Commercial kitchens slice onions, tomatoes and potatoes all day. With a knife this is slow and uneven, and an electric slicer is too much to buy, plug in and clean for one job. These kitchens need a hand-powered countertop vegetable slicer that turns a whole vegetable into even slices in one stroke and drops them into a standard food pan.

One cook works it standing up. One hand may stay on the handle while the other loads. For cleaning, the moving parts must stay up by themselves so that both hands are free. The slicer stands loose on the counter and must not tip during a cut. It is washed by hand every day in mild detergent, so everything that touches food must come out without tools, and nothing may rust. One person carries it to the sink.

| Need | Target or limit |
|---|---|
| Yearly volume | 3,000 |
| Produce, whole | up to 90 mm across |
| Slice | 3/16 in (4.8 mm), within 1 mm |
| Load to push produce through | 500 N usual, 900 N worst |
| Force at the hand for the usual load | 180 N at most |
| Space, including the handle's sweep | 650 deep x 300 wide x 850 mm high |
| Pan that must fit underneath | 176 x 162 mm, 100 mm deep |
| Mass | 8.5 kg at most |
| Works cost | 100 US dollars at most |

# The design

**What one stroke has to do**

The produce needs 500 N and the hand may give 180 N, so I need a ratio of at least 2.8. Whatever pushes the food must rise more than 90 mm above the blades and then travel right through them. The structure must bear 900 N.

**A pusher that runs straight**

The simplest press is a hinged plate. With its hinge 110 mm behind the middle of the blades, it would meet a 90 mm onion leaning at 2·atan(45/110) = 45°, and shove it forward. I therefore guide a carriage on two upright rods, 140 mm apart, on either side of a 104 x 108 mm opening.

The carriage carries 18 fins, each 2 mm thick, which pass between the blades. At a pitch of 4.75 mm with 0.6 mm blades, a fin has (4.75 − 0.6 − 2)/2 = 1.07 mm on each side. A blade can sit 0.35 mm off: 0.05 in its slot, 0.15 in the screw holes and 0.15 on the locating pins. The rods' nominal play of 0.1 mm over 38 mm of guide lets the fin tips, 93 mm below its middle, swing 0.25 mm. That leaves 1.07 − 0.35 − 0.25 = 0.47 mm for bent fins and errors in their stack, whose tolerances I have yet to work out.

The fins' lower edge is an arch, which centres the produce. Its crown ends 20 mm below the lower cutting edges, so the last skin is cut too.

**Leverage against headroom**

The lever's fulcrum is at its tail. The carriage hangs 112 mm from it and the grip is 389 mm from it, a ratio of 3.5. The hand needs about 145 N along its arc, or 160 N pressing straight down. A ratio of 5 would put the grip 560 mm from the fulcrum, and the raised handle would stand about 930 mm high, over the limit. Mine reaches 763 mm.

The carriage moves straight but the lever turns, so the fulcrum must wander 64 mm fore and aft. A slot that long would hold pulp. Two links, 200 mm between pivots, rock on a lug behind the frame instead.

**Two storeys of blades**

With all 19 blades at one level, each slice is squeezed by 0.6 mm in 4.75, or 13%. I put nine blades above and ten below, offset by one pitch. The first cut then squeezes by 0.6 in 9.5, about 6%, and the peak load is spread.

Thin blades are stiff only when taut. One pin threads all the eyes at each end of a row and bears on a slotted bar, which two M5 screws draw outward. At 2 Nm each screw pulls about 2/(0.2 x 0.005) = 2,000 N, so each of ten blades carries 400 N. Each row is a cartridge that lifts off two locating pins.

Slices also touch the frame's opening, and the frame can't come out for washing. A loose liner of 0.8 mm stainless sheet therefore covers it. Its flange lies under the cartridges, and its collar hangs 5 mm below the frame, where a push from beneath lifts it out.

**Where the force goes**

The cut presses on the cartridges, which rest on the frame's ledge with only the liner's flange between. The links pull up on the same frame, so the force closes there and the legs carry only the hand and the weight.

The hand swings out to 288 mm in front of the rods. With feet directly below the leg screws, at 119 mm, a 500 N cut would tip the slicer: 143 N x 169 mm = 24 Nm against 72 N x 119 mm = 9 Nm. The legs therefore splay to feet at 243 mm. Even a 900 N cut, pressed straight down, then gives 257 x 45 = 12 Nm against 17 Nm.

The frame's underside is 168 mm up. At the bottom of the stroke the fin tips hang 144 mm above the counter, 44 mm over the pan.

**Castings light enough to carry**

The frame holds roughly 0.6 litre of metal: 1.6 kg in aluminium, 4.2 kg in iron. Iron would take the machine past 8.5 kg. The cost limit also speaks against a frame welded from stainless and then machined. One A356 casting includes the ledge, rod seats, leg seats and lug.

At 3,000 a year I choose gravity dies. Sand castings would need more machining. Pressure dies cost more, and gas trapped in their castings blisters in heat treatment. The dies ask for 1.5° of draft and rounded edges. Lever, carriage and legs take the blow if the handle is dropped, so they are treated to T6. Frame and cartridge frames stay as cast.

Fins (5052 aluminium) and blades (420 stainless) are stamped from strip, and the blades are then hardened and ground. The links are laser cut from 6061-T6 plate. The liner is drawn from 304 sheet, its bottom punched out and its edges smoothed. Rods are turned and ground from 304 bar, and anchor bars are sawn and slit from it. The feet are moulded in NBR rubber.

**Bought parts and the order of assembly**

Screws, locating pins, acetal bushes, rubber bumper rings, detent pins, clevis pin and chain are bought, the metal ones in stainless.

1. Press the locating pins and rods into the frame; drill and pin the rods in place.
2. Screw on the legs and push on the feet.
3. Lower the liner into the frame's opening. Thread and tension both cartridges and drop them over their pins.
4. Roll the bumpers down the rods.
5. Fit bushes and fins to the carriage and lower it onto the rods.
6. Pin on the lever and links, then hang the lock pin and its chain.

**Against the brief**

- Volume: the processes suit 3,000 a year.
- Produce: met. The lined opening passes 99 mm. The outer blades stand 85.5 mm apart, so a 90 mm onion also leaves two end caps of about 2 mm.
- Slice: met. The pitch is 4.75 mm, and within 0.7 mm of that with all play adding up.
- Hand force: to be tested. It is 160 N at most before friction, and friction in the guides could use up the margin. If it does, the lever must be longer.
- 900 N load: to be tested. Worked stresses are about 67 MPa in the lever's shank and 93 MPa at the rods' feet, both well below yield, which is 180 MPa for the lever and about 205 for the rods.
- Space: met as modelled. 554 mm deep with the handle's sweep, 247 wide, 763 high. The longer front legs will reach past the handle and make it at least 613 mm deep.
- Pan: met. There are 201 mm between the front feet, and the pan also goes in from the side.
- Mass: to be weighed; I estimate 7.4 kg before the longer legs and the catch are added.
- Cost: not costed. The one-piece frame, the shared cartridge frame and the bought hardware serve it, but quotes for all pieces and the assembly time must be added up before release.
- Cleaning without tools: met. One pin frees the carriage, which slides off the rods, and the cartridges lift out, then the liner.
- Both hands free: met. The lock pin joins lever and links and holds the fins 123 mm above the edges.
- Rust: to be tested, chiefly on the hardened blades.
- No tipping: missed in one case. At the start of a cut through a 90 mm onion the grip is 527 mm up, and about 30 N toward the cook tips the slicer. The handle must be pressed straight down. But a hand that follows its arc pulls forward with about 50 N. In a 900 N cut it pulls with 92 N and presses down with 243 N, 253 mm in front of the rods. The front feet must then stand at least (92 x 527 + 243 x 253)/(243 + 72) = 349 mm out, not 243. That nearly doubles the arm on each front leg and on the one M8 screw that holds it, so a stronger leg and joint have to be worked out. They cost weight, counter space and dies of their own.

Two more weak spots remain. Without the lock pin, a lever that is let go falls. I estimate 150 MPa in its shank against a yield of 180, which needs a drop test. The fins also drop toward a hand that is loading, so a catch must engage by itself when the lever is raised, and open only by hand. Its place, spring and release have to be worked out and tried. And if someone holds the slicer down and forces the raised handle against its stop, I estimate that 200 N would bend the rods. Thicker rods, or a stop that doesn't load them, must be designed before the slicer is released.

I have yet to put the longer legs, the catch, and the thicker rods or new stop into the model below. I won't release it without all three: the legs and the catch protect the cook.

design.py (build123d, millimetres) builds the pieces and their assembly, and ends with product, the parts list, where each made piece names the folder of its shop programs. Its other words: bodies: what moves as one, the first standing still; joins: how the copies of a body hold; joints: a tree, each at 0 in the pose drawn; holds_by: the pair that keeps a setting, or hand, or load; flexible: thin and springy; stops: copies that meet at the end of a range; loops: pins that close a linkage; order: each copy with the way it comes from, and how far; show: about six seconds of the product at work; in_place: wound, tied or threaded where it sits; carries: the load of its use; yearly: how many are made in a year; spec: the ratings, loads, sizes and flows of such a product; tolerances: datums, sizes and fits that matter, by piece.

FILE: design.py
"""Lever-operated vegetable slicer, 3/16 inch slices. X runs across, the handle is at -Y."""
from functools import cache
from math import cos, radians, sin, sqrt, tan

from build123d import *


DRAFT = 1.5  # all castings
SLOPE = tan(radians(DRAFT))
EDGE_R = 1.5
STOCK = 1  # left on their milled faces
TEMPER = "T6"  # lever, carriage and legs take the blow of a dropped lever: A356-T6, solution treated, quenched and aged before machining; listed as A356

# Base frame: origin on its underside, midway between the rods
FRAME_Z, FRAME_H = 168, 45
FRAME_X, FRAME_FRONT, FRAME_REAR, FRAME_R = 81.5, -146, 132, 5
SIDE_WALL, END_WALL, POCKET_R = 5, 11, 22
LEDGE_T = 7
CHUTE_W, CHUTE_L = 104, 108
ROD_BOSS_X, ROD_BOSS_L = 61, 38
SCREW_BOSS_X, SCREW_BOSS_W, SCREW_BOSS_H = 55, 20, 22
LUG_W, LUG_END = 18, 166  # the links pivot on this lug
LEG_Y, LEG_SCREW_Z, LEG_SCREW_D = 119, 13, 8
LEG_TAP_DRILL, LEG_TAP_DEPTH, LEG_DRILL_DEPTH = 6.8, 17, 21  # ISO M8 thread
DOWEL_X, DOWEL_Y, DOWEL_D, DOWEL_L, DOWEL_CHAMFER = 62, 71, 8, 60, 0.8  # ISO 2338 m6 pins locate the cartridges
DOWEL_SEAT, DOWEL_BOSS_D, DOWEL_BOSS_H = 7.98, 20, 10  # each is pressed flush into a boss under the ledge

# Loose liner of the frame's opening: origin on the ledge. The cartridges lie on its flange
LINER_T, LINER_BEND, LINER_L = 0.8, 1.5, 12  # the gap around its collar leaves room for the bend
LINER_X, LINER_Y, LINER_R = 56.5, 100, 8  # the flange passes between the locating pins

# Guide rods, with their bushes, bumpers and cross pins
ROD_X, ROD_BORE, ROD_PLAY, ROD_L = 70, 12, 0.1, 321
ROD_D = ROD_BORE - ROD_PLAY
ROD_SEAT, ROD_PRESS = 11.5, 0.03  # the rod's foot is pressed into the frame up to its shoulder
ROD_FOOT_D = ROD_SEAT + ROD_PRESS
ROD_TIP_R, ROD_CHAMFER = 5, 1
ROD_PIN_Z, ROD_PIN_D, ROD_PIN_L = 20, 3, 20  # ISO 8752 spring pin; the rod is drilled through the frame's hole once it is pressed home
BUSH_FLANGE, BUSH_T = 20, 1
BUSH_OD, BUSH_L, UPPER_BUSH_L, SEAT_CHAMFER = 14, 20, 15, 0.3  # ISO 3547 bushes, one from each end of the seat
BUSH_SEAT = 13.95  # H7, tight enough to hold the acetal in a cold room; the bore closes by as much, which takes half of the rod's play
BUSH_SUNK = 1  # the lower bush is pressed in past the seat's chamfer, so the boss lands on the bumper
ROD_SEAT_ZONE, BUSH_SEAT_ZONE = 0.06, 0.03  # their positions, in the frame's jig and on the mill: any pusher runs on any base
BUMPER_BORE, BUMPER_CORD = 11, 4  # O-rings of 90 Shore A end the stroke

# Leg: origin on the frame's lower edge, under the screw; X points outward
FOOT_X, FOOT_Y = 111, 243
LEG_TOP, LEG_HEEL, LEG_TOE = 26, -19.5, 13.5
LEG_SPLAY, LEG_HEEL_BEND, LEG_TOE_BEND = 46, -5.5, 4
LEG_PLATE, LEG_WEB, LEG_RIB, LEG_RIB_T = 8.5, 7.5, 21.5, 7
LEG_SHOULDER, LEG_SHOULDER_H = 9, 7
LEG_IN, LEG_OUT, LEG_KNEE_Z = 23, 42, -36
LEG_SOLE, LEG_PAD_T, LEG_PAD_OUT, LEG_PAD_R = 34 - FRAME_Z, 7, 9, 9
LEG_ROOT_R, LEG_HOLE, LOCK_WASHER_T = 2.5, 8.4, 2
RELIEF_W, RELIEF_R = 6, 1  # the shoulder is milled flat, with a relief for the frame's edge
PEG_D, PEG_R, PEG_END = 12.4, 5, 7 - FRAME_Z
FOOT_H, FOOT_TOP_D, FOOT_WAIST_D, FOOT_D, FOOT_RIM_Z = 31, 16, 17.2, 21, 8
FOOT_SOLE_D, FOOT_SOLE_R = 14, 4
SOCKET_D = 11.2  # stretched over the peg
BEAD_Z, BEAD_R, BEAD_H = 10, 2, 0.6  # a bead on the peg bites into the foot

# Fins and their spacers
PITCH, FINS = 4.75, 18
FIN_T, FIN_L, FIN_TOP, FIN_DROP, FIN_R = 2, 98, 9, 87, 9
ARCH_W, ARCH_R, ARCH_ANGLE, FIN_TIP_R = 92, 53, 58, 1.5  # the arch centres the produce
TIE_Y, TIE_D, TIE_HOLE, TIE_L = 36, 6, 6.4, 120  # two ISO 4762 M6 screws clamp the stack, through ISO 273 fine holes
SPACER_D, SPACER_T = 16, PITCH - FIN_T  # sized to suit each coil of fin sheet
SLEEVE_D, SLEEVE_BORE, SLEEVE_L = 10, 6.4, 15  # slides in the right cheek, so the nut clamps a stack of any length
STACK_X = (FINS - 1) * PITCH / 2 + FIN_T / 2 + SPACER_T

# Carriage: origin between the rods, level with the tie screws
BOSS_D, BOSS_DOWN, BOSS_UP = 25, 14, 24
CARRIAGE_Z = FRAME_Z + FRAME_H + BUMPER_CORD + BOSS_DOWN
DECK_X, DECK_Y, DECK_TOP, DECK_R, CHEEK_DOWN = 51.5, 50, 15, 3, 10
BEAM_W, RIB_W, RIB_TOP, BLEND_W, BLEND_R = 22, 18, 18, 12, 8
PAD_D, PAD_X, CHANNEL_R = 18, 53, 1
CHEEK_HOLES = (6.6, 10.5)  # left and right: they let the fins bear on the deck
FORK_GAP, FORK_W, FORK_L, FORK_TOP, FORK_PIN_Z = 17.8, 29.2, 25, 43, 33
TAG_X, TAG_Y, TAG_W, TAG_TOP = -17, -5, 9, 26  # buttress at the foot of the fork's left cheek
STOW_X, STOW_Y, STOW_R = -24, 57, 7  # the lock pin hangs in this ear while the slicer works

# Lever: origin on the fork pin, with the plane of its handle level. Corners are (y, z, radius)
LEVER_DOWN, LEVER_SWING = 60, 116.8  # degrees; the raised lever lands on the rear edge of the deck
LEVER_T, HUB_T, TAIL_T, HUB_R, LEVER_R = 14, 16, 17, 12, 2
TAIL, TAIL_R, TAIL_ANGLE = Vector(112, 9), 11.5, 34
SPARE_HOLES = (17, 37)  # the first meets the links' top holes at 98 degrees of lift: the lock pin goes through all three and holds the pusher up
HANDLE_Z, HANDLE_T, NECK_Y, NECK_W = 124, 24, -160, 15
SHANK_H = 23.4
LEVER_BACK = [(54, 61, 30), (4, 36.5, 27), (-83, HANDLE_Z + SHANK_H / 2, 95)]
LEVER_BELLY = [(-94, HANDLE_Z - SHANK_H / 2, 75), (0, 8.5, 10), (51.5, 36, 18)]
HUB_FRONT, HUB_TOP, HUB_FLAT = -13, 24, 27
HANDLE_X, HANDLE_BAR, GRIP_Y, GRIP_R = 68, 11, -260, 11
SHOULDER_Y, SHOULDER_ANGLE, SHOULDER_R, NECK_R, WINDOW_Y = -209, 30, 10, 16, -195
PIN_D, PIN_HOLE, PIN_GRIP, PIN_PLAY = 6, 6.1, 30, 0.2  # 6 x 30 ball detent pins in reamed holes
PIN_EYE, RING_R, RING_WIRE, RING_SWING = 7.25, 11.75, 1.5, 40
LOCK_RING_SWING = -155  # it hangs behind the ear

# A bead chain ties the lock pin to the fork pin, so that either is kept while it is drawn: origin as the carriage
CHAIN_EYE_R, CHAIN_WIRE, CHAIN_EYES_AT = 2.5, 0.8, (25, -20)
CHAIN_BEAD, CHAIN_PITCH = 2.4, 3.3
CHAIN_PATH = [(-45, 23, 18), (-44, 31, 16.5), (-42, 44, 16.5), (-41, 51, 15.5), (-40, 55, 4), (-38, 61, -4)]

# Links: origin on the lower pivot
LINK_L, LINK_W, LINK_T, LINK_LEAN = 200, 20, 6, 32
CLEVIS_D, CLEVIS_L, CLEVIS_HOLE, CLIP_AT = 8, 35, 8.1, 31.5  # ISO 2341 clevis pin

# Two stacked blade cartridges, offset by one pitch: origin on the underside. They lie by their weight and lift off for washing
CARTRIDGE_H, CARTRIDGE_X, RAIL_T, END_T, CORNER_R, EAR_R = 15, 53.5, 5, 16, 2.5, 8
FINGER_W, FINGER_DEPTH = 60, 4  # a recess under each end to lift it by
DOWEL_HOLE, DOWEL_RELIEF, DOWEL_LAND = 8.3, 10, 4  # only a short land fits the pin, so that a tilted cartridge doesn't jam
BAR_L, BAR_W, SLOT_W, SLOT_FLOOR = 105, 30, 0.7, 5.5  # slotted bars space the blades
END_GAP = 6  # open behind each bar, for the take-up and for rinsing the blades' ends
GROOVE_W, GROOVE_DEPTH = 3.2, 3  # open seat of the pin through the blades' ends
TENSION_X, TENSION_D, TENSION_L, TENSION_CLEAR = 48, 5, 35, 5.3  # ISO 4762 M5 screws in ISO 273 fine holes, set at the works to 2 Nm: about 400 N a blade
TENSION_WASHER_T = 1.2
BAR_TAP_DRILL, BAR_TAP_DEPTH, BAR_DRILL_DEPTH = 4.2, 14, 17  # ISO M5 thread
BLADE_T, BLADE_H, BLADE_END, BLADE_R, BEVEL = 0.6, 9, 5.5, 4, 10
BLADE_HOLE = 3.1  # the eyes of a set are ground in one pack after hardening, so that its blades are equally long
BLADE_PIN_D, BLADE_PIN_L = 3, 90  # it lies between the tension screws
BLADE_Z = SLOT_FLOOR + BLADE_H / 2
BAR_Y = CHUTE_L / 2 + BAR_W
CARTRIDGE_Y = BAR_Y + END_GAP
CARTRIDGE_END = CARTRIDGE_Y + END_T
BLADE_PIN_Y = BAR_Y - GROOVE_DEPTH + BLADE_PIN_D / 2
UPPER_BLADES, LOWER_BLADES = FINS // 2, FINS // 2 + 1  # a blade on each side of every fin

# The linkage, with the handle down
FORK_PIN = Vector(0, 0, CARRIAGE_Z + FORK_PIN_Z)
TAIL_PIN = FORK_PIN + Vector(0, TAIL.X, TAIL.Y).rotate(Axis.X, LEVER_DOWN)
LINK_PIN = TAIL_PIN - Vector(0, 0, LINK_L).rotate(Axis.X, LINK_LEAN)

UP = (Align.CENTER, Align.CENTER, Align.MIN)
DOWN = (Align.CENTER, Align.CENTER, Align.MAX)
SIDES = (-1, 1)
CORNERS = [(s, t) for s in SIDES for t in SIDES]


def outline(corners):
    """A closed outline through corners (u, v) or (u, v, radius)."""
    with BuildSketch() as sketch:
        with BuildLine():
            Polyline([c[:2] for c in corners], close=True)
        make_face()
        for corner in corners:
            if any(corner[2:]):
                fillet(sketch.vertices().sort_by_distance(corner[:2])[0], corner[2])
    face = sketch.face()
    return face if face.normal_at().Z > 0 else -face


def mirrored(corners):
    return [(-u, *rest) for u, *rest in reversed(corners)]


def drafted(face, up, down=0, edge=0, angle=DRAFT):
    """A cast block: the face drawn up and down from the parting at z = 0, with draft, and with its far edges rounded."""
    with BuildPart() as block:
        for amount in filter(None, (up, -down)):
            with BuildPart() as half:
                extrude(face, amount)
                draft(half.faces().sort_by(Axis.Z)[1:-1], Plane.XY, angle if amount > 0 else -angle)
                if edge:
                    fillet(half.faces().sort_by(Axis.Z)[-1 if amount > 0 else 0].edges(), edge)
    return block.part


def box(x0, x1, y0, y1, r=0):
    return outline([(x0, y0, r), (x1, y0, r), (x1, y1, r), (x0, y1, r)])


def disc(d):
    return Face(Wire.make_circle(d / 2))


def cross_hole(y, z, d, x0=-100, x1=100):
    """A hole along X."""
    return Solid.make_cylinder(d / 2, abs(x1 - x0), Plane((x0, y, z), z_dir=(x1 - x0, 0, 0)))


@cache
def frame_casting():
    x, front, rear = wall_x(FRAME_H) - SIDE_WALL, FRAME_FRONT + END_WALL, FRAME_REAR - END_WALL
    boss, step = ROD_BOSS_L / 2, LEG_Y - SCREW_BOSS_W / 2
    rod_boss = [(x, -boss, 5), (ROD_BOSS_X, -boss, 6), (ROD_BOSS_X, boss, 6), (x, boss, 5)]
    well = [(SCREW_BOSS_X, front, 5), (SCREW_BOSS_X, -step, 6), (x, -step, 5), *rod_boss, (x, step, 5), (SCREW_BOSS_X, step, 6), (SCREW_BOSS_X, rear, 5)]
    outside = [(FRAME_X, FRAME_FRONT, FRAME_R), (FRAME_X, FRAME_REAR, FRAME_R), (LUG_W / 2, FRAME_REAR, 1), (LUG_W / 2, LUG_END, 4)]
    with BuildPart() as frame:
        add(drafted(outline(outside + mirrored(outside)), FRAME_H, edge=EDGE_R))
        add([Pos(s * DOWEL_X, s * DOWEL_Y) * drafted(disc(DOWEL_BOSS_D), 0, DOWEL_BOSS_H, EDGE_R) for s in SIDES])
        fillet([wire.edge() for wire in frame.faces().filter_by(Plane.XY).sort_by(Axis.Z)[-2].inner_wires()], EDGE_R)
        add(Pos(Z=FRAME_H) * drafted(outline(well + mirrored(well)), 0, FRAME_H - LEDGE_T, 2), mode=Mode.SUBTRACT)
        for y0, y1 in ((front, front / 2), (rear, rear / 2)):
            corner = [(x, y0, POCKET_R), (x, y1)]
            add(Pos(Z=FRAME_H) * drafted(outline(corner + mirrored(corner)), 0, FRAME_H - SCREW_BOSS_H, 2), mode=Mode.SUBTRACT)
        add(drafted(box(-CHUTE_W / 2, CHUTE_W / 2, -CHUTE_L / 2, CHUTE_L / 2, 5), LEDGE_T, angle=-DRAFT), mode=Mode.SUBTRACT)
    return frame.part


def wall_x(z):
    """The frame's drafted side at a height above its underside."""
    return FRAME_X - z * SLOPE


def make_frame():
    face = wall_x(LEG_SCREW_Z)
    with BuildPart() as frame:
        add(frame_casting())
        for x, y, d in ((ROD_X, 0, ROD_SEAT), (DOWEL_X, DOWEL_Y, DOWEL_SEAT)):
            with Locations((x, y), (-x, -y)):
                Hole(d / 2)
        add([cross_hole(0, ROD_PIN_Z, ROD_PIN_D), cross_hole(LINK_PIN.Y, LINK_PIN.Z - FRAME_Z, CLEVIS_HOLE)], mode=Mode.SUBTRACT)
        for d, depth in ((LEG_SCREW_D, LEG_TAP_DEPTH), (LEG_TAP_DRILL, LEG_DRILL_DEPTH)):
            add([cross_hole(t * LEG_Y, LEG_SCREW_Z, d, s * FRAME_X, s * (face - depth)) for s, t in CORNERS], mode=Mode.SUBTRACT)
    return frame.part


def make_liner():
    """Drawn from sheet, with its bottom punched out."""
    x, y = CHUTE_W / 2 - LINER_BEND, CHUTE_L / 2 - LINER_BEND
    with BuildPart() as liner:
        extrude(box(-LINER_X, LINER_X, -LINER_Y, LINER_Y, LINER_R), LINER_T)
        extrude(Pos(Z=-LINER_L) * box(-x, x, -y, y, LINER_R), LINER_L)
        fillet(liner.faces().filter_by(Plane.XY).sort_by(Axis.Z)[-2].inner_wires()[0].edges(), LINER_BEND)
        x, y = x - LINER_T, y - LINER_T
        extrude(box(-x, x, -y, y, LINER_R - LINER_T), 2 * LINER_L, both=True, mode=Mode.SUBTRACT)
        fillet(liner.faces().sort_by(Axis.Z)[-1].inner_wires()[0].edges(), LINER_BEND + LINER_T)
    return liner.part


PEG = (FOOT_X - FRAME_X, FOOT_Y - LEG_Y)
# The leg's inner face seen from the front, down to the peg: its die parts here
LEG_INSIDE = [(-LEG_TOP * SLOPE, LEG_TOP), (-STOCK * SLOPE, STOCK), (-LEG_SHOULDER, STOCK - LEG_SHOULDER * SLOPE), (-LEG_SHOULDER, -LEG_SHOULDER_H),
              (LEG_IN, -LEG_SHOULDER_H - LEG_SHOULDER - LEG_IN), (LEG_IN, LEG_SOLE + (PEG[0] - LEG_IN) * SLOPE), (PEG[0], LEG_SOLE)]


@cache
def leg_casting():
    splay, end, high, low = tan(radians(LEG_SPLAY)), PEG[1] + LEG_PAD_OUT, LEG_TOP + 10, LEG_SOLE - 5
    rib, rib_bend = LEG_HEEL + LEG_RIB_T, LEG_HEEL_BEND + LEG_RIB_T * tan(radians(LEG_SPLAY / 2))
    pad, web = LEG_SOLE + LEG_PAD_T, LEG_IN + LEG_WEB
    side = [(LEG_HEEL, high), (LEG_HEEL, LEG_HEEL_BEND), (LEG_HEEL + (LEG_HEEL_BEND - low) * splay, low), (end, low),
            (end, LEG_TOE_BEND - (end - LEG_TOE) / splay, 10), (LEG_TOE, LEG_TOE_BEND), (LEG_TOE, high)]
    front = LEG_INSIDE + [(LEG_OUT, LEG_SOLE + (LEG_OUT - PEG[0]) * SLOPE), (LEG_OUT, LEG_KNEE_Z), (LEG_RIB, LEG_KNEE_Z + LEG_OUT - LEG_RIB),
                          (LEG_RIB, LEG_TOP - LEG_RIB + LEG_PLATE), (LEG_PLATE, LEG_TOP - LEG_PLATE * SLOPE)]
    hollow_side = [(rib, high), (rib, rib_bend), (rib + (rib_bend - pad) * splay, pad, 8), (2 * end, pad), (2 * end, high)]
    hollow_front = [(LEG_PLATE, high), (LEG_PLATE, LEG_KNEE_Z + web - LEG_PLATE), (web, LEG_KNEE_Z), (web, low), (2 * LEG_OUT, low), (2 * LEG_OUT, high)]
    with BuildPart() as hollow:
        add(Plane.YZ.offset(LEG_OUT + 1) * drafted(outline(hollow_side), 0, LEG_OUT))
        extrude(Plane.XZ * outline(hollow_front), 2 * end, both=True, mode=Mode.INTERSECT)
        floor = hollow.edges().filter_by_position(Axis.X, 0, web + 0.1).filter_by_position(Axis.Y, LEG_HEEL, 1.7 * end)
        fillet(floor.filter_by(lambda e: abs(e.tangent_at().X) < 0.9 and (abs(e.tangent_at().Y) < 0.99 or e.center().Z < pad + 1)), LEG_ROOT_R)
    with BuildPart() as leg:
        add(Plane.YZ.offset(-LEG_SHOULDER) * drafted(outline(side), 2 * LEG_OUT))
        extrude(Plane.XZ * outline(front), 2 * end, both=True, mode=Mode.INTERSECT)
        add(hollow.part, mode=Mode.SUBTRACT)
        fillet(leg.edges().sort_by_distance((LEG_OUT, end, pad - LEG_PAD_T / 2))[0], LEG_PAD_R)
        crests = [e for f in leg.faces().filter_by(GeomType.PLANE) if f.normal_at().X > 0.6 for e in f.edges()]
        flanks = [e for f in leg.faces() if 0 < f.normal_at().X < 2 * SLOPE for e in f.edges()]
        fillet([e for e in crests if e in flanks], EDGE_R)
        with Locations((*PEG, PEG_END)):
            Cylinder(PEG_D / 2, LEG_SOLE + 1 - PEG_END, align=UP)
        fillet(leg.edges().sort_by(Axis.Z)[0], PEG_R)
        with Locations((*PEG, PEG_END + BEAD_Z)):
            Torus(PEG_D / 2 + BEAD_H - BEAD_R, BEAD_R)
    return leg.part


def make_leg_a():
    with BuildPart() as leg:
        add(leg_casting())
        extrude(Plane.XZ * box(-2 * LEG_SHOULDER, RELIEF_R, 0, RELIEF_W, RELIEF_R), LEG_Y, both=True, mode=Mode.SUBTRACT)
        add(cross_hole(0, LEG_SCREW_Z, LEG_HOLE), mode=Mode.SUBTRACT)
    return leg.part


def make_leg_b():
    return mirror(make_leg_a(), Plane.XZ)


def make_foot():
    floor = PEG_END + FRAME_Z
    with BuildPart() as foot:
        with BuildSketch(Plane.XZ) as section:
            with BuildLine():
                Polyline((FOOT_D / 2, FOOT_RIM_Z), (FOOT_SOLE_D / 2, 0), (0, 0), (0, floor), (SOCKET_D / 2, floor), (SOCKET_D / 2, FOOT_H), (FOOT_TOP_D / 2, FOOT_H))
                ThreePointArc((FOOT_TOP_D / 2, FOOT_H), (FOOT_WAIST_D / 2, (FOOT_H + FOOT_RIM_Z) / 2), (FOOT_D / 2, FOOT_RIM_Z))
            make_face()
            fillet(section.vertices().sort_by_distance((SOCKET_D / 2, floor))[0], PEG_R)
            fillet(section.vertices().sort_by_distance((FOOT_SOLE_D / 2, 0))[0], FOOT_SOLE_R)
        revolve(axis=Axis.Z)
    return foot.part


def make_rod():
    with BuildPart() as rod:
        Cylinder(ROD_FOOT_D / 2, FRAME_H, align=UP)
        with Locations((0, 0, FRAME_H)):
            Cylinder(ROD_D / 2, ROD_L - FRAME_H, align=UP)
        fillet(rod.edges().sort_by(Axis.Z)[-1], ROD_TIP_R)
        chamfer(rod.edges().sort_by(Axis.Z)[0], ROD_CHAMFER)
        add(cross_hole(0, ROD_PIN_Z, ROD_PIN_D), mode=Mode.SUBTRACT)
    return rod.part


def channel(stock=0, taper=0, r=CHANNEL_R):
    """The room for the fins under the carriage's deck, as milled, or with stock and taper as cast."""
    side = [(STACK_X - stock - (z + CHEEK_DOWN) * taper, z, radius) for z, radius in ((-2 * BOSS_DOWN, 0), (FIN_TOP - stock, r))]
    return extrude(Plane.XZ * outline(side + mirrored(side)), 2 * DECK_Y, both=True, mode=Mode.PRIVATE)


def cast_channel():
    return channel(STOCK, SLOPE, 2)

@cache
def carriage_casting():
    cheek_in, cheek_out = FORK_GAP / 2 - (FORK_PIN_Z - DECK_TOP) * SLOPE, FORK_W / 2 + (FORK_PIN_Z - DECK_TOP) * SLOPE
    on_deck, cast_pad = Pos(Z=DECK_TOP - 1), PAD_X + STOCK + PAD_D / 2 * SLOPE
    deck = [(DECK_X, -DECK_Y, DECK_R), (DECK_X, -BEAM_W / 2, DECK_R), (ROD_X, -BEAM_W / 2, DECK_R),
            (ROD_X, BEAM_W / 2, DECK_R), (DECK_X, BEAM_W / 2, DECK_R), (DECK_X, DECK_Y, DECK_R)]
    with BuildPart() as pads:
        add([cross_hole(s * TIE_Y, 0, PAD_D) for s in SIDES])
        add(drafted(box(-cast_pad, cast_pad, -DECK_Y, DECK_Y), PAD_D, PAD_D), mode=Mode.INTERSECT)
    with BuildPart() as blends:
        add(on_deck * drafted(box(-ROD_X, ROD_X, -BLEND_W / 2, BLEND_W / 2), BOSS_UP - DECK_TOP - 1))
        scoop = [(ROD_X - BOSS_D / 2 + 3, RIB_TOP - 0.5, BLEND_R), (ROD_X - BOSS_D / 2 + 3, 2 * BOSS_UP)]
        extrude(Plane.XZ * outline(scoop + mirrored(scoop)), BLEND_W, both=True, mode=Mode.SUBTRACT)
    ear = box(STOW_X - STOW_R, STOW_X + STOW_R, DECK_Y - STOW_R, STOW_Y + STOW_R, STOW_R - 1)
    with BuildPart() as carriage:
        add(drafted(outline(deck + mirrored(deck)), DECK_TOP, CHEEK_DOWN, EDGE_R))
        add(on_deck * drafted(box(-ROD_X, ROD_X, -RIB_W / 2, RIB_W / 2, 3), RIB_TOP - DECK_TOP + 1, edge=EDGE_R))
        add(drafted(ear, RIB_TOP, edge=1))
        add([pads.part, blends.part])
        add(cast_channel(), mode=Mode.SUBTRACT)
        for s in SIDES:
            add(Pos(s * ROD_X, 0) * drafted(disc(BOSS_D), BOSS_UP, BOSS_DOWN, EDGE_R))
            add(on_deck * drafted(box(*sorted((s * cheek_in, s * cheek_out)), -FORK_L / 2, FORK_L / 2, 2.5), FORK_TOP - DECK_TOP + 1, edge=1))
        add(on_deck * drafted(box(TAG_X - TAG_W / 2, TAG_X + TAG_W / 2, TAG_Y - TAG_W / 2, TAG_Y + TAG_W / 2, 2.5), TAG_TOP - DECK_TOP + 1, edge=1))
    return carriage.part


def make_carriage():
    with BuildPart() as carriage:
        add(carriage_casting())
        add(channel(), mode=Mode.SUBTRACT)
        with GridLocations(2 * PAD_X + 4, 2 * TIE_Y, 2, 2):
            Box(4, PAD_D + 1, PAD_D + 1, mode=Mode.SUBTRACT)
        with Locations(*[Location((s * ROD_X, 0, -BOSS_DOWN), (180, 0, 0)) for s in SIDES]):
            CounterSinkHole(BUSH_SEAT / 2, BUSH_SEAT / 2 + SEAT_CHAMFER, counter_sink_angle=60)
        with Locations((STOW_X, STOW_Y)):
            Hole(PIN_HOLE / 2)
        add([cross_hole(t * TIE_Y, 0, d, 0, s * 2 * PAD_X) for s, d in zip(SIDES, CHEEK_HOLES) for t in SIDES], mode=Mode.SUBTRACT)
        add(cross_hole(0, FORK_PIN_Z, PIN_HOLE), mode=Mode.SUBTRACT)
    return carriage.part


FIN_SIDE = [(ARCH_W / 2, -FIN_DROP, FIN_TIP_R), (FIN_L / 2, -FIN_DROP, FIN_TIP_R), (FIN_L / 2, FIN_TOP, FIN_R)]
FIN_OUTLINE = FIN_SIDE + mirrored(FIN_SIDE) + [(0, ARCH_W / 2 * tan(radians(ARCH_ANGLE)) - FIN_DROP, ARCH_R)]


def make_fin():
    with BuildPart() as fin:
        extrude(outline(FIN_OUTLINE), FIN_T)
        with GridLocations(2 * TIE_Y, 0, 2, 1):
            Hole(TIE_HOLE / 2)
    return fin.part

def make_spacer():
    with BuildPart() as spacer:
        Cylinder(SPACER_D / 2, SPACER_T, align=UP)
        Hole(TIE_HOLE / 2)
    return spacer.part


ALONG_TAIL = Vector(-1, 0).rotate(Axis.Z, -TAIL_ANGLE)
LEVER_HOLES = [Vector(0, 0), TAIL, *(TAIL + ALONG_TAIL * far for far in SPARE_HOLES)]


@cache
def lever_casting():
    across, end = ALONG_TAIL.rotate(Axis.Z, -90) * TAIL_R, TAIL - ALONG_TAIL * TAIL_R
    tail = [(p.X, p.Y, TAIL_R - 0.5) for p in (end - across, end + across)]
    neck = [(NECK_Y - 10, HANDLE_Z + SHANK_H / 2), (NECK_Y - 10, HANDLE_Z - SHANK_H / 2)]
    flat_y = lambda z: (HUB_R + z * sin(radians(HUB_FLAT))) / cos(radians(HUB_FLAT))
    hub = [(HUB_FRONT, HUB_TOP, 3), (HUB_FRONT, -HUB_R, HUB_R), (flat_y(-HUB_R), -HUB_R, HUB_R), (flat_y(HUB_TOP), HUB_TOP, 3)]
    lean = tan(radians(SHOULDER_ANGLE))
    inner, inner_y, far = HANDLE_X - HANDLE_BAR, SHOULDER_Y - HANDLE_BAR * tan(radians(45 - SHOULDER_ANGLE / 2)), GRIP_Y - HANDLE_T / 2
    half = [(NECK_W / 2, NECK_Y), (NECK_W / 2, SHOULDER_Y + (HANDLE_X - NECK_W / 2) * lean, NECK_R), (HANDLE_X, SHOULDER_Y, SHOULDER_R), (HANDLE_X, far),
            (inner, far), (inner, inner_y, 5), (inner - (WINDOW_Y - inner_y) / lean, WINDOW_Y, 10)]
    with BuildPart() as grip:
        add(drafted(box(-inner - HANDLE_BAR / 2, inner + HANDLE_BAR / 2, far, far + HANDLE_T), HANDLE_T / 2))
        fillet(grip.edges().group_by(Axis.Z)[-1].filter_by(Axis.X), GRIP_R)
    with BuildPart() as handle:
        add(drafted(outline(half + mirrored(half)), HANDLE_T / 2))
        fillet(handle.edges().group_by(Axis.Z)[-1].group_by(Axis.Y)[0], GRIP_R)
        fillet(handle.edges().group_by(Axis.Z)[-1].filter_by_position(Axis.Y, GRIP_Y, NECK_Y - 1), LEVER_R)
        add(grip.part)
        mirror(about=Plane.XY)
    with BuildPart() as lever:
        add(Plane.YZ * drafted(outline(tail + LEVER_BACK + neck + LEVER_BELLY), LEVER_T / 2, LEVER_T / 2, LEVER_R))
        add(Plane.YZ * drafted(outline(hub), HUB_T / 2, HUB_T / 2, LEVER_R))
        add(Plane.YZ * drafted(Pos(TAIL) * disc(2 * (TAIL_R - LEVER_R - 1)), TAIL_T / 2, TAIL_T / 2, 1))
        add(Pos(Z=HANDLE_Z) * handle.part)
    return lever.part


def make_lever():
    with BuildPart() as lever:
        add(lever_casting())
        add([cross_hole(p.X, p.Y, PIN_HOLE) for p in LEVER_HOLES], mode=Mode.SUBTRACT)
    return lever.part


LINK_HOLES = [(0, CLEVIS_HOLE), (LINK_L, PIN_HOLE), (LINK_L + SPARE_HOLES[0], PIN_HOLE)]


def make_link():
    with BuildPart() as link:
        with BuildSketch():
            with Locations((LINK_HOLES[-1][0] / 2, 0)):
                SlotCenterToCenter(LINK_HOLES[-1][0], LINK_W)
            for x, d in LINK_HOLES:
                with Locations((x, 0)):
                    Circle(d / 2, mode=Mode.SUBTRACT)
        extrude(amount=LINK_T)
    return link.part


@cache
def cartridge_casting():
    x, y, ear = CARTRIDGE_X + RAIL_T, CARTRIDGE_END, DOWEL_X + EAR_R
    half = [(x, -y, 4), (x, DOWEL_Y - EAR_R, 3), (ear, DOWEL_Y - EAR_R, 6), (ear, y, 6)]
    with BuildPart() as ring:
        add(Pos(Z=BLADE_Z) * drafted(outline(half + [(-u, -v, r) for u, v, r in half]), CARTRIDGE_H - BLADE_Z, BLADE_Z))
        recess = drafted(box(-FINGER_W / 2, FINGER_W / 2, -FINGER_DEPTH, FINGER_DEPTH, 3), BLADE_Z, edge=EDGE_R)
        add([Pos(0, t * y) * recess for t in SIDES], mode=Mode.SUBTRACT)
        window = box(-CARTRIDGE_X, CARTRIDGE_X, -CARTRIDGE_Y, CARTRIDGE_Y, CORNER_R)
        add(Pos(Z=BLADE_Z) * drafted(window, CARTRIDGE_H, CARTRIDGE_H, angle=-DRAFT), mode=Mode.SUBTRACT)
    return ring.part


def make_cartridge():
    with BuildPart() as ring:
        add(cartridge_casting())
        with Locations(*[Location((s * DOWEL_X, s * DOWEL_Y, CARTRIDGE_H - DOWEL_LAND), (180, 0, 0)) for s in SIDES]):
            CounterSinkHole(DOWEL_HOLE / 2, DOWEL_RELIEF / 2, counter_sink_angle=118)
        with Locations(*[Location((s * TENSION_X, 0, BLADE_Z), (90, 0, 0)) for s in SIDES]):
            Hole(TENSION_CLEAR / 2)
    return ring.part


def blade_xs(count):
    """A cartridge's blades stand two pitches apart."""
    return [(2 * i - count + 1) * PITCH for i in range(count)]


def anchor_bar(count):
    """Origin on the outer face, which looks along +Y."""
    with BuildPart() as bar:
        Box(BAR_L, BAR_W, CARTRIDGE_H, align=(Align.CENTER, Align.MAX, Align.MIN))
        with Locations((0, 0, BLADE_Z)):
            Box(BAR_L, 2 * GROOVE_DEPTH, GROOVE_W, mode=Mode.SUBTRACT)
        with Locations(*[(x, 0, SLOT_FLOOR) for x in blade_xs(count)]):
            Box(SLOT_W, 2 * BAR_W, CARTRIDGE_H, align=UP, mode=Mode.SUBTRACT)
        with Locations(*[Location((s * TENSION_X, 0, BLADE_Z), (-90, 0, 0)) for s in SIDES]):
            CounterBoreHole(TENSION_D / 2, TENSION_CLEAR / 2, GROOVE_DEPTH, BAR_TAP_DEPTH)
            Hole(BAR_TAP_DRILL / 2, BAR_DRILL_DEPTH)
    return bar.part


def make_upper_bar():
    return anchor_bar(UPPER_BLADES)


def make_lower_bar():
    return anchor_bar(LOWER_BLADES)


def make_blade():
    """Lies flat, with its edge toward +Y."""
    half, rise = BLADE_PIN_Y + BLADE_END, BLADE_T / 2 / tan(radians(BEVEL))
    with BuildPart() as blade:
        with BuildSketch():
            RectangleRounded(2 * half, BLADE_H, BLADE_R)
            with GridLocations(2 * BLADE_PIN_Y, 0, 2, 1):
                Circle(BLADE_HOLE / 2, mode=Mode.SUBTRACT)
        extrude(amount=BLADE_T / 2, both=True)
        with BuildSketch(Plane.YZ):
            Polygon((-BLADE_H, -BLADE_T), (BLADE_H / 2 - 2 * rise, -BLADE_T), (BLADE_H / 2, 0), (BLADE_H / 2 - 2 * rise, BLADE_T), (-BLADE_H, BLADE_T), align=None)
        extrude(amount=half, both=True, mode=Mode.INTERSECT)
    return blade.part


def make_blade_pin():
    with BuildPart() as pin:
        Cylinder(BLADE_PIN_D / 2, BLADE_PIN_L, rotation=(0, 90, 0))
    return pin.part


# Standard parts. Screws and pins have their origin under the head, and point to -Z

def hexagon(flats, height):
    with BuildPart() as head:
        with BuildSketch():
            RegularPolygon(flats / 2, 6, major_radius=False)
        extrude(amount=height)
        Cone(flats / 2 + height * sqrt(3), flats / 2 - 0.2, height, align=UP, mode=Mode.INTERSECT)
    return head.part


def make_leg_screw():
    with BuildPart() as screw:
        add(hexagon(13, 5.3))
        Cylinder(LEG_SCREW_D / 2, 25, align=DOWN)
    return screw.part


def cap_screw(d, length, head, key):
    with BuildPart() as screw:
        Cylinder(head / 2, d, align=UP)
        chamfer(screw.edges().sort_by(Axis.Z)[-1], d / 10)
        with BuildSketch(Plane.XY.offset(d)):
            RegularPolygon(key / 2, 6, major_radius=False)
        extrude(amount=-0.55 * d, mode=Mode.SUBTRACT)
        Cylinder(d / 2, length, align=DOWN)
    return screw.part


def make_tension_screw():
    return cap_screw(TENSION_D, TENSION_L, 8.5, 4)


def make_tie_screw():
    return cap_screw(TIE_D, TIE_L, 10, 5)


def make_tie_nut():
    with BuildPart() as nut:
        add(hexagon(10, 5.2))
        Cylinder(4.5, 7, align=UP)
        Hole(TIE_D / 2)
    return nut.part


def washer(bore, outside, thickness):
    with BuildPart() as ring:
        Cylinder(outside / 2, thickness, align=UP)
        Hole(bore / 2)
    return ring.part


def split_washer(bore, outside, thickness):
    with BuildPart() as ring:
        add(washer(bore, outside, thickness))
        with Locations(Location((outside / 2, 0, thickness / 2), (30, 0, 0))):
            Box(outside / 2, thickness / 4, 4 * thickness, mode=Mode.SUBTRACT)
    return ring.part


def make_lock_washer():
    return split_washer(8.1, 14.8, LOCK_WASHER_T)


def make_tension_washer():
    return split_washer(5.1, 9.2, TENSION_WASHER_T)


def make_sleeve():
    return washer(SLEEVE_BORE, SLEEVE_D, SLEEVE_L)


def make_bush():
    return washer(ROD_BORE, BUSH_OD, BUSH_L)


def make_pivot_washer():
    return washer(CLEVIS_D, 14, 0.5)


def make_bumper():
    with BuildPart() as ring:
        Torus((BUMPER_BORE + BUMPER_CORD) / 2, BUMPER_CORD / 2)
    return ring.part


def make_upper_bush():
    with BuildPart() as bush:
        with Locations((0, 0, BUSH_T)):
            Cylinder(BUSH_OD / 2, UPPER_BUSH_L, align=DOWN)
        chamfer(bush.edges().sort_by(Axis.Z)[0], 0.5)
        Cylinder(BUSH_FLANGE / 2, BUSH_T, align=UP)
        Hole(ROD_BORE / 2)
    return bush.part


def make_dowel():
    with BuildPart() as dowel:
        Cylinder(DOWEL_D / 2, DOWEL_L, align=UP)
        chamfer(dowel.edges().filter_by(GeomType.CIRCLE), DOWEL_CHAMFER)
    return dowel.part


def make_rod_pin():
    with BuildPart() as pin:
        Cylinder(ROD_PIN_D / 2, ROD_PIN_L, align=DOWN)
        chamfer(pin.edges().filter_by(GeomType.CIRCLE), 0.3)
        Hole(ROD_PIN_D / 2 - 0.6)
        with Locations((0, -ROD_PIN_D / 2)):
            Box(0.36, ROD_PIN_D, ROD_PIN_L, align=DOWN, mode=Mode.SUBTRACT)
    return pin.part


def make_ring_pin():
    with BuildPart() as pin:
        Cylinder(PIN_D / 2, 10, align=UP)
        fillet(pin.edges().sort_by(Axis.Z)[-1], 0.8)
        Box(3.5, PIN_D, 10, align=UP, mode=Mode.INTERSECT)
        add(cross_hole(0, PIN_EYE, 2.5), mode=Mode.SUBTRACT)
        Cylinder(5, 2, align=UP)
        chamfer(pin.edges().filter_by(GeomType.CIRCLE).group_by(SortBy.RADIUS)[-1], 0.3)
        Cylinder(PIN_D / 2, PIN_GRIP + 7, align=DOWN)
        chamfer(pin.edges().sort_by(Axis.Z)[0], 0.9)
        with Locations((2.3, 0, -PIN_GRIP - 1.25)):
            Sphere(1.25)
    return pin.part


def make_ring():
    with BuildPart() as ring:
        with Locations(Location((0, 0, PIN_EYE + RING_R), (90, 0, 0))):
            Torus(RING_R, RING_WIRE / 2)
    return ring.part


def make_chain():
    hang = RING_R + CHAIN_EYE_R - (RING_WIRE + CHAIN_WIRE) / 2
    eyes = [ring * Pos(Z=PIN_EYE + RING_R) * Rot(Y=at) * Pos(Z=hang) for ring, at in zip((FORK_RING, LOCK_RING), CHAIN_EYES_AT)]
    first, last = ((eye * Pos(Z=CHAIN_EYE_R + CHAIN_BEAD / 2)).position for eye in eyes)
    path = Edge.make_spline([first, *map(Vector, CHAIN_PATH), last])
    links = round(path.length / CHAIN_PITCH)
    beads = [path @ (i / links) for i in range(links + 1)]
    with BuildPart() as chain:
        with Locations(*[eye * Rot(Y=90) for eye in eyes]):
            Torus(CHAIN_EYE_R, CHAIN_WIRE / 2)
        add([Solid.make_cylinder(CHAIN_WIRE / 2, (b - a).length, Plane(a, z_dir=b - a)) for a, b in zip(beads, beads[1:])])
        with Locations(*beads):
            Sphere(CHAIN_BEAD / 2)
    return chain.part


def make_clevis_pin():
    with BuildPart() as pin:
        Cylinder(CLEVIS_D / 2, CLEVIS_L, align=DOWN)
        Cylinder(7, 3, align=UP)
        chamfer(pin.edges().sort_by(Axis.Z)[::len(pin.edges()) - 1], 0.8)
        add(cross_hole(0, -CLIP_AT, 2), mode=Mode.SUBTRACT)
    return pin.part


def make_clip():
    grip, loop, bend, y = CLEVIS_D / 2 + 0.85, 3.8, 3.2, 5.1
    x = sqrt((grip + bend) ** 2 - y ** 2)
    back = -x - sqrt((bend + loop) ** 2 - (y - loop) ** 2)
    f, g, tip = loop / (loop + bend), grip / (grip + bend), 35.2 + back - loop
    with BuildPart() as clip:
        with BuildLine() as wire:
            leg = Line((tip, 0), (back, 0))
            for point in ((back - f * (x + back), loop + f * (y - loop)), (-g * x, g * y), (g * x, g * y), (x + 0.77 * bend, y - 0.64 * bend)):
                leg = TangentArc(leg @ 1, point, tangent=leg % 1)
        with BuildSketch(Plane((tip, 0, 0), z_dir=(-1, 0, 0))):
            Circle(0.8)
        sweep(path=wire.line)
    return clip.part


def across(x, y, z, way=1, x_dir=(0, 1, 0)):
    """A place whose Z looks along X, or against it."""
    return Location(Plane((x, y, z), x_dir=x_dir, z_dir=(way, 0, 0)))


def swung(pin, angle):
    """The place of a pin's ring, turned in its eye."""
    return pin * Pos(Z=PIN_EYE) * Rot(X=angle) * Pos(Z=-PIN_EYE)


# Places on the carriage
FORK_SEAT, LOCK_SEAT = across(-FORK_W / 2 - PIN_PLAY, 0, FORK_PIN_Z, -1, (0, 0, -1)), Pos(STOW_X, STOW_Y, RIB_TOP)
FORK_RING, LOCK_RING = swung(FORK_SEAT, RING_SWING), swung(LOCK_SEAT, LOCK_RING_SWING)

FRAME_TOP = FRAME_Z + FRAME_H
LOWER_Z = FRAME_Z + LEDGE_T + LINER_T
LEVELS = [(LOWER_Z, LOWER_BLADES), (LOWER_Z + CARTRIDGE_H, UPPER_BLADES)]
LINK_X = FORK_GAP / 2 + LINK_T
SLEEVE_X = STACK_X - SPACER_T

if __name__ == "__main__":
    leg_a, leg_b, foot, leg_screw, lock_washer = make_leg_a(), make_leg_b(), make_foot(), make_leg_screw(), make_lock_washer()
    rod, rod_pin, bumper, bush, dowel = make_rod(), make_rod_pin(), make_bumper(), make_bush(), make_dowel()
    cartridge, lower_bar, upper_bar, blade, blade_pin = make_cartridge(), make_lower_bar(), make_upper_bar(), make_blade(), make_blade_pin()
    fin, spacer, tie_screw, tie_nut, tension_screw = make_fin(), make_spacer(), make_tie_screw(), make_tie_nut(), make_tension_screw()
    link, ring_pin, ring = make_link(), make_ring_pin(), make_ring()
    tension_washer, sleeve, upper_bush = make_tension_washer(), make_sleeve(), make_upper_bush()
    up_link = TAIL_PIN - LINK_PIN
    on_carriage = Pos(Z=CARRIAGE_Z)
    tail_pin = across(-LINK_X, TAIL_PIN.Y, TAIL_PIN.Z, -1, (0, 1, 0))  # its ring hangs behind the rod
    clevis = across(-LINK_X, LINK_PIN.Y, LINK_PIN.Z, -1, (0, 0, 1))
    assembly = Compound(children=[
        Pos(Z=FRAME_Z) * make_frame(),  # Frame-1
        *[Pos(s * FRAME_X, s * LEG_Y, FRAME_Z) * Rot(Z=90 - 90 * s) * leg_a for s in SIDES],  # Leg A
        *[Pos(s * FRAME_X, -s * LEG_Y, FRAME_Z) * Rot(Z=90 - 90 * s) * leg_b for s in SIDES],  # Leg B
        *[Pos(s * FOOT_X, t * FOOT_Y) * foot for s, t in CORNERS],  # Foot
        *[across(s * (FRAME_X + LEG_PLATE), t * LEG_Y, FRAME_Z + LEG_SCREW_Z, s) * lock_washer for s, t in CORNERS],  # Lock washer
        *[across(s * (FRAME_X + LEG_PLATE + LOCK_WASHER_T), t * LEG_Y, FRAME_Z + LEG_SCREW_Z, s, (0, 0, 1)) * leg_screw for s, t in CORNERS],  # Leg screw
        *[Pos(s * ROD_X, 0, FRAME_Z) * rod for s in SIDES],  # Guide rod
        *[across(s * (ROD_X + ROD_PIN_L / 2), 0, FRAME_Z + ROD_PIN_Z, s) * rod_pin for s in SIDES],  # Rod pin
        *[Pos(s * ROD_X, 0, FRAME_TOP + BUMPER_CORD / 2) * bumper for s in SIDES],  # Bumper
        *[Pos(s * DOWEL_X, s * DOWEL_Y, FRAME_Z - DOWEL_BOSS_H) * dowel for s in SIDES],  # Locating pin
        Pos(Z=FRAME_Z + LEDGE_T) * make_liner(),  # Liner-1
        *[Pos(Z=z) * cartridge for z, _ in LEVELS],  # Cartridge frame

        *[Pos(0, t * BAR_Y, LOWER_Z) * Rot(Z=90 - 90 * t) * lower_bar for t in SIDES],  # Lower anchor bar
        *[Pos(0, t * BAR_Y, LOWER_Z + CARTRIDGE_H) * Rot(Z=90 - 90 * t) * upper_bar for t in SIDES],  # Upper anchor bar
        *[across(x, 0, z + BLADE_Z) * blade for z, count in LEVELS for x in blade_xs(count)],  # Blade
        *[Pos(0, t * BLADE_PIN_Y, z + BLADE_Z) * blade_pin for z, _ in LEVELS for t in SIDES],  # Blade pin
        *[Pos(s * TENSION_X, t * CARTRIDGE_END, z + BLADE_Z) * Rot(X=-90 * t) * tension_washer for z, _ in LEVELS for t, s in CORNERS],  # Tension washer
        *[Pos(s * TENSION_X, t * (CARTRIDGE_END + TENSION_WASHER_T), z + BLADE_Z) * Rot(X=-90 * t) * tension_screw for z, _ in LEVELS for t, s in CORNERS],  # Tension screw
        on_carriage * make_carriage(),  # Carriage-1
        *[Pos(s * ROD_X, 0, CARRIAGE_Z - BOSS_DOWN + BUSH_SUNK) * bush for s in SIDES],  # Bush
        *[Pos(s * ROD_X, 0, CARRIAGE_Z + BOSS_UP) * upper_bush for s in SIDES],  # Upper bush
        *[across(SPACER_T - STACK_X + i * PITCH, 0, CARRIAGE_Z) * fin for i in range(FINS)],  # Fin
        *[across(i * PITCH - STACK_X, t * TIE_Y, CARRIAGE_Z) * spacer for i in range(FINS) for t in SIDES],  # Spacer
        *[across(SLEEVE_X, t * TIE_Y, CARRIAGE_Z) * sleeve for t in SIDES],  # Clamp sleeve
        *[across(-PAD_X, t * TIE_Y, CARRIAGE_Z, -1) * tie_screw for t in SIDES],  # Tie screw
        *[across(SLEEVE_X + SLEEVE_L, t * TIE_Y, CARRIAGE_Z) * tie_nut for t in SIDES],  # Tie nut
        Pos(FORK_PIN) * Rot(X=LEVER_DOWN) * make_lever(),  # Lever-1
        *[across(x, LINK_PIN.Y, LINK_PIN.Z, 1, up_link) * link for x in (-LINK_X, FORK_GAP / 2)],  # Link
        on_carriage * FORK_SEAT * ring_pin,  # Ring pin-1
        tail_pin * ring_pin,  # Ring pin-2
        on_carriage * LOCK_SEAT * ring_pin,  # Lock pin-1
        on_carriage * FORK_RING * ring,  # Pull ring-1
        swung(tail_pin, -90) * ring,  # Pull ring-2
        on_carriage * LOCK_RING * ring,  # Pull ring-3
        on_carriage * make_chain(),  # Keeper chain-1
        clevis * make_clevis_pin(),  # Clevis pin-1
        across(LINK_X, LINK_PIN.Y, LINK_PIN.Z) * make_pivot_washer(),  # Pivot washer-1
        clevis * Pos(Z=-CLIP_AT) * make_clip(),  # Hitch clip-1
    ])

CAST = {"material": "aluminium A356", "finish": "aluminium"}  # frame and cartridge frames stay as cast; the others are heat treated
STAINLESS = {"material": "stainless steel 304", "finish": "stainless steel"}
BEARING_PLASTIC = {"material": "acetal (POM)", "finish": "white plastic"}
RING_PIN = "detent pin 6 x 30 with ring, stainless, 17 kN double shear"

X, Y, Z = (1, 0, 0), (0, 1, 0), (0, 0, 1)
LEFT, FRONT, BELOW = (-1, 0, 0), (0, -1, 0), (0, 0, -1)
LEGS = ["Leg A-1", "Leg B-1", "Leg B-2", "Leg A-2"]  # in the order of CORNERS


def named(piece, *numbers):
    return [f"{piece}-{n}" for n in numbers]


def put(copies, way, travel):
    return {"put": copies, "from": way, "travel": travel}


def guide_seats(face, z, zone):
    """A piece's two seats for the guides are its datums B and C, and are held closely to each other."""
    seats = [(s * ROD_X, 0, z) for s in SIDES]
    return {"datums": [face, *seats], "features": [{"at": at, "size": "H7", "position": zone, "ra": 0.8} for at in seats]}


def cartridge_steps(n, bar, blades):
    """The blades are threaded on their pins; each bar rises between them and slides out onto its pin."""
    return [{"put": named("Blade", *blades)},
            put(named("Blade pin", 2 * n - 1, 2 * n), X, 100),
            {"put": [f"{bar}-1"], "path": [[0, 20, 0], [0, 0, -15]]},
            {"put": [f"{bar}-2"], "path": [[0, -20, 0], [0, 0, -15]]},
            put([f"Cartridge frame-{n}"], BELOW, 20),
            *[put(named(piece, 4 * n + k - 1, 4 * n + k), way, 40) for k, way in ((-2, FRONT), (0, Y)) for piece in ("Tension washer", "Tension screw")]]


CUT, HAND = 500, 170  # newtons on the produce, and on the handle
LOWER_SET, UPPER_SET = range(1, LOWER_BLADES + 1), range(LOWER_BLADES + 1, LOWER_BLADES + UPPER_BLADES + 1)
ALL_FINS, ALL_SPACERS = named("Fin", *range(1, FINS + 1)), named("Spacer", *range(1, 2 * FINS + 1))

product = {
    "name": "Lever-operated vegetable slicer",
    "yearly": 3000,

    "pieces": {
        "Frame": {"folder": "frame", **CAST},
        "Leg A": {"folder": "leg_a", **CAST},
        "Leg B": {"folder": "leg_b", **CAST},
        "Lever": {"folder": "lever", **CAST},
        "Carriage": {"folder": "carriage", **CAST},
        "Cartridge frame": {"folder": "cartridge", **CAST},
        "Link": {"folder": "link", "material": "aluminium 6061-T6", "finish": "aluminium"},
        "Fin": {"folder": "fin", "material": "aluminium 5052-H32", "finish": "aluminium"},
        "Spacer": {"folder": "spacer", **STAINLESS},
        "Liner": {"folder": "liner", **STAINLESS},
        "Guide rod": {"folder": "rod", **STAINLESS},
        "Lower anchor bar": {"folder": "lower_bar", **STAINLESS},
        "Upper anchor bar": {"folder": "upper_bar", **STAINLESS},
        "Blade pin": {"folder": "blade_pin", **STAINLESS},
        "Blade": {"folder": "blade", "material": "stainless steel 420", "finish": "stainless steel"},
        "Foot": {"folder": "foot", "material": "rubber NBR", "finish": "black rubber"},
        "Locating pin": {"bought": f"ISO2338 {DOWEL_D}x{DOWEL_L}", **STAINLESS},
        "Leg screw": {"bought": "ISO4017 M8x25", **STAINLESS},
        "Lock washer": {"bought": "spring lock washer M8, DIN 127 B, 8.1 x 14.8 x 2, stainless A2", **STAINLESS},
        "Tension screw": {"bought": f"ISO4762 M{TENSION_D}x{TENSION_L}", **STAINLESS},
        "Tie screw": {"bought": "ISO4762 M6x120", **STAINLESS},
        "Tie nut": {"bought": "ISO7040 M6", **STAINLESS},
        "Tension washer": {"bought": "spring lock washer M5, DIN 127 B, 5.1 x 9.2 x 1.2, stainless A2", **STAINLESS},
        "Clamp sleeve": {"bought": "round spacer M6 x 15, plain, bore 6.4, outside 10, stainless A2", **STAINLESS},
        "Rod pin": {"bought": "slotted spring pin ISO 8752 3 x 20, stainless", "material": "stainless spring steel 301", "finish": "stainless steel"},
        "Bumper": {"bought": f"ORING {BUMPER_BORE}x{BUMPER_CORD}", "material": "rubber NBR", "finish": "black rubber"},
        "Bush": {"bought": "plain sleeve bush 12 x 14 x 20, plastic", **BEARING_PLASTIC},
        "Upper bush": {"bought": "flanged plain bush 12 x 14 x 15, flange 20, plastic", **BEARING_PLASTIC},
        "Ring pin": {"bought": RING_PIN, **STAINLESS},
        "Lock pin": {"bought": RING_PIN, **STAINLESS},
        "Pull ring": {"bought": RING_PIN, **STAINLESS},
        "Keeper chain": {"bought": "bead chain 2.4 x 80 with two eye couplings, stainless", **STAINLESS},
        "Clevis pin": {"bought": "clevis pin ISO2341 B 8 x 35, 2 mm cross hole, stainless A2", **STAINLESS},
        "Pivot washer": {"bought": "shim ring 8 x 14 x 0.5, stainless A2, DIN 988", **STAINLESS},
        "Hitch clip": {"bought": "R-clip 1.6 mm, for 6 to 8 mm pin, DIN11024, stainless A2", "material": "stainless spring steel 301", "finish": "stainless steel", "flexible": True},
    },
    "bodies": {
        "frame": ["Frame-1"],
        "pusher": ["Carriage-1", *ALL_FINS, *ALL_SPACERS, "Ring pin-1", "Pull ring-1", "Lock pin-1", "Pull ring-3", "Keeper chain-1",
                   *[f"{piece}-{n}" for piece in ("Bush", "Upper bush", "Clamp sleeve", "Tie screw", "Tie nut") for n in (1, 2)]],
        "lever": ["Lever-1"],
        "left link": ["Link-1"],
        "right link": ["Link-2", "Ring pin-2", "Pull ring-2"],
        "pivot": ["Clevis pin-1", "Pivot washer-1", "Hitch clip-1"],
    },
    "joins": [
        *[[f"Foot-{n}", leg, "press"] for n, leg in enumerate(LEGS, 1)],  # stretched over the peg and its bead
        *[[f"{pin}-{n}", "Frame-1", "press"] for pin in ("Locating pin", "Guide rod") for n in (1, 2)],
        *[[f"Rod pin-{n}", other, "press"] for n in (1, 2) for other in ("Frame-1", f"Guide rod-{n}")],
        *[[f"Bumper-{n}", f"Guide rod-{n}", "press"] for n in (1, 2)],  # stretched round the rod
        *[[f"{bush}-{n}", "Carriage-1", "press"] for bush in ("Bush", "Upper bush") for n in (1, 2)],
        ["Liner-1", "Frame-1", "rests"],
        ["Cartridge frame-1", "Liner-1", "rests"],
        ["Cartridge frame-2", "Cartridge frame-1", "rests"],
        ["Ring pin-1", "Carriage-1", "snap"],
        ["Ring pin-2", "Link-2", "snap"],
        ["Lock pin-1", "Carriage-1", "rests"],  # it hangs by its shoulder, and its ball keeps it from jumping out
        *[["Keeper chain-1", ring, "linked"] for ring in named("Pull ring", 1, 3)],
        ["Hitch clip-1", "Clevis pin-1", "clamp"],
    ],
    "joints": [
        {"name": "stroke", "type": "slide", "on": "frame", "moves": "pusher", "at": [0, 0, CARRIAGE_Z], "axis": Z},
        # The hand holds the lever between strokes; the lock pin parks it for loading and cleaning
        {"name": "lift", "type": "hinge", "on": "pusher", "moves": "lever", "at": FORK_PIN, "axis": LEFT, "range": [0, LEVER_SWING], "holds_by": "hand"},
        *[{"name": body, "type": "hinge", "on": "frame", "moves": body, "at": LINK_PIN, "axis": X} for body in ("left link", "right link", "pivot")],
    ],
    "loops": [{"between": [body, "right link"], "at": TAIL_PIN, "axis": X} for body in ("lever", "left link")],
    "stops": [{"joint": "lift", "at": 0, "between": ["Carriage-1", "Bumper-1"]},
              {"joint": "lift", "at": LEVER_SWING, "between": ["Lever-1", "Carriage-1"]}],
    "order": [
        {"put": ["Frame-1"]},
        put(named("Locating pin", 1, 2), Z, 50),
        put(named("Guide rod", 1, 2), Z, 50),
        put(["Rod pin-1"], LEFT, 25),
        put(["Rod pin-2"], X, 25),
        *[step for way, a, b in ((LEFT, 1, 2), (X, 3, 4)) for step in (
            put([LEGS[a - 1], LEGS[b - 1]], way, 15), put(named("Lock washer", a, b), way, 20), put(named("Leg screw", a, b), way, 40))],
        put(named("Foot", 1, 2, 3, 4), BELOW, 30),
        put(["Liner-1"], Z, ROD_L),
        {"group": "lower cartridge", "steps": cartridge_steps(1, "Lower anchor bar", LOWER_SET)},
        put(["@lower cartridge"], Z, ROD_L),
        {"group": "upper cartridge", "steps": cartridge_steps(2, "Upper anchor bar", UPPER_SET)},
        put(["@upper cartridge"], Z, ROD_L),
        put(named("Bumper", 1, 2), Z, ROD_L),
        {"group": "pusher", "steps": [
            {"put": ["Carriage-1"]},
            put(named("Upper bush", 1, 2), Z, 20),
            put(named("Bush", 1, 2), BELOW, 25),
            put(ALL_FINS, BELOW, 30),
            put(ALL_SPACERS[::2], FRONT, 25),
            put(ALL_SPACERS[1::2], Y, 25),
            put(named("Tie screw", 1, 2), LEFT, 125),
            put(named("Clamp sleeve", 1, 2), X, 30),
            put(named("Tie nut", 1, 2), X, 20)]},
        put(["@pusher"], Z, 350),
        put(["Lever-1"], Z, 60),
        put(["Ring pin-1", "Pull ring-1"], LEFT, 40),
        put(named("Link", 1, 2), Y, 60),
        put(["Clevis pin-1"], LEFT, 40),
        put(["Pivot washer-1"], X, 10),
        put(["Hitch clip-1"], BELOW, 30),
        put(["Ring pin-2", "Pull ring-2"], LEFT, 40),
        put(["Lock pin-1", "Pull ring-3"], Z, 40),
        {"put": ["Keeper chain-1"], "in_place": "threaded"},
    ],
    "tolerances": {"Frame": guide_seats((0, DOWEL_Y, LEDGE_T), FRAME_H - 10, ROD_SEAT_ZONE),
                   "Carriage": guide_seats((0, 0, FIN_TOP), 0, BUSH_SEAT_ZONE),
                   "together": [["Frame", "Guide rod"]]},
    "carries": [{"on": named("Blade", *UPPER_SET), "newtons": CUT}],
    "spec": {"size": [255, 485, None],
             "work": [{"drive": "lift", "by": "arm", "out": "stroke", "travel": 160, "newtons": CUT}],
             "loads": [{"joint": "lift", "newtons": HAND}]},
    "show": [{"move": {"lift": LEVER_SWING}, "seconds": 2}, {"move": {"lift": 0}, "seconds": 1},
             {"move": {"lift": LEVER_SWING}, "seconds": 2}, {"move": {"lift": 0}, "seconds": 1}],
}
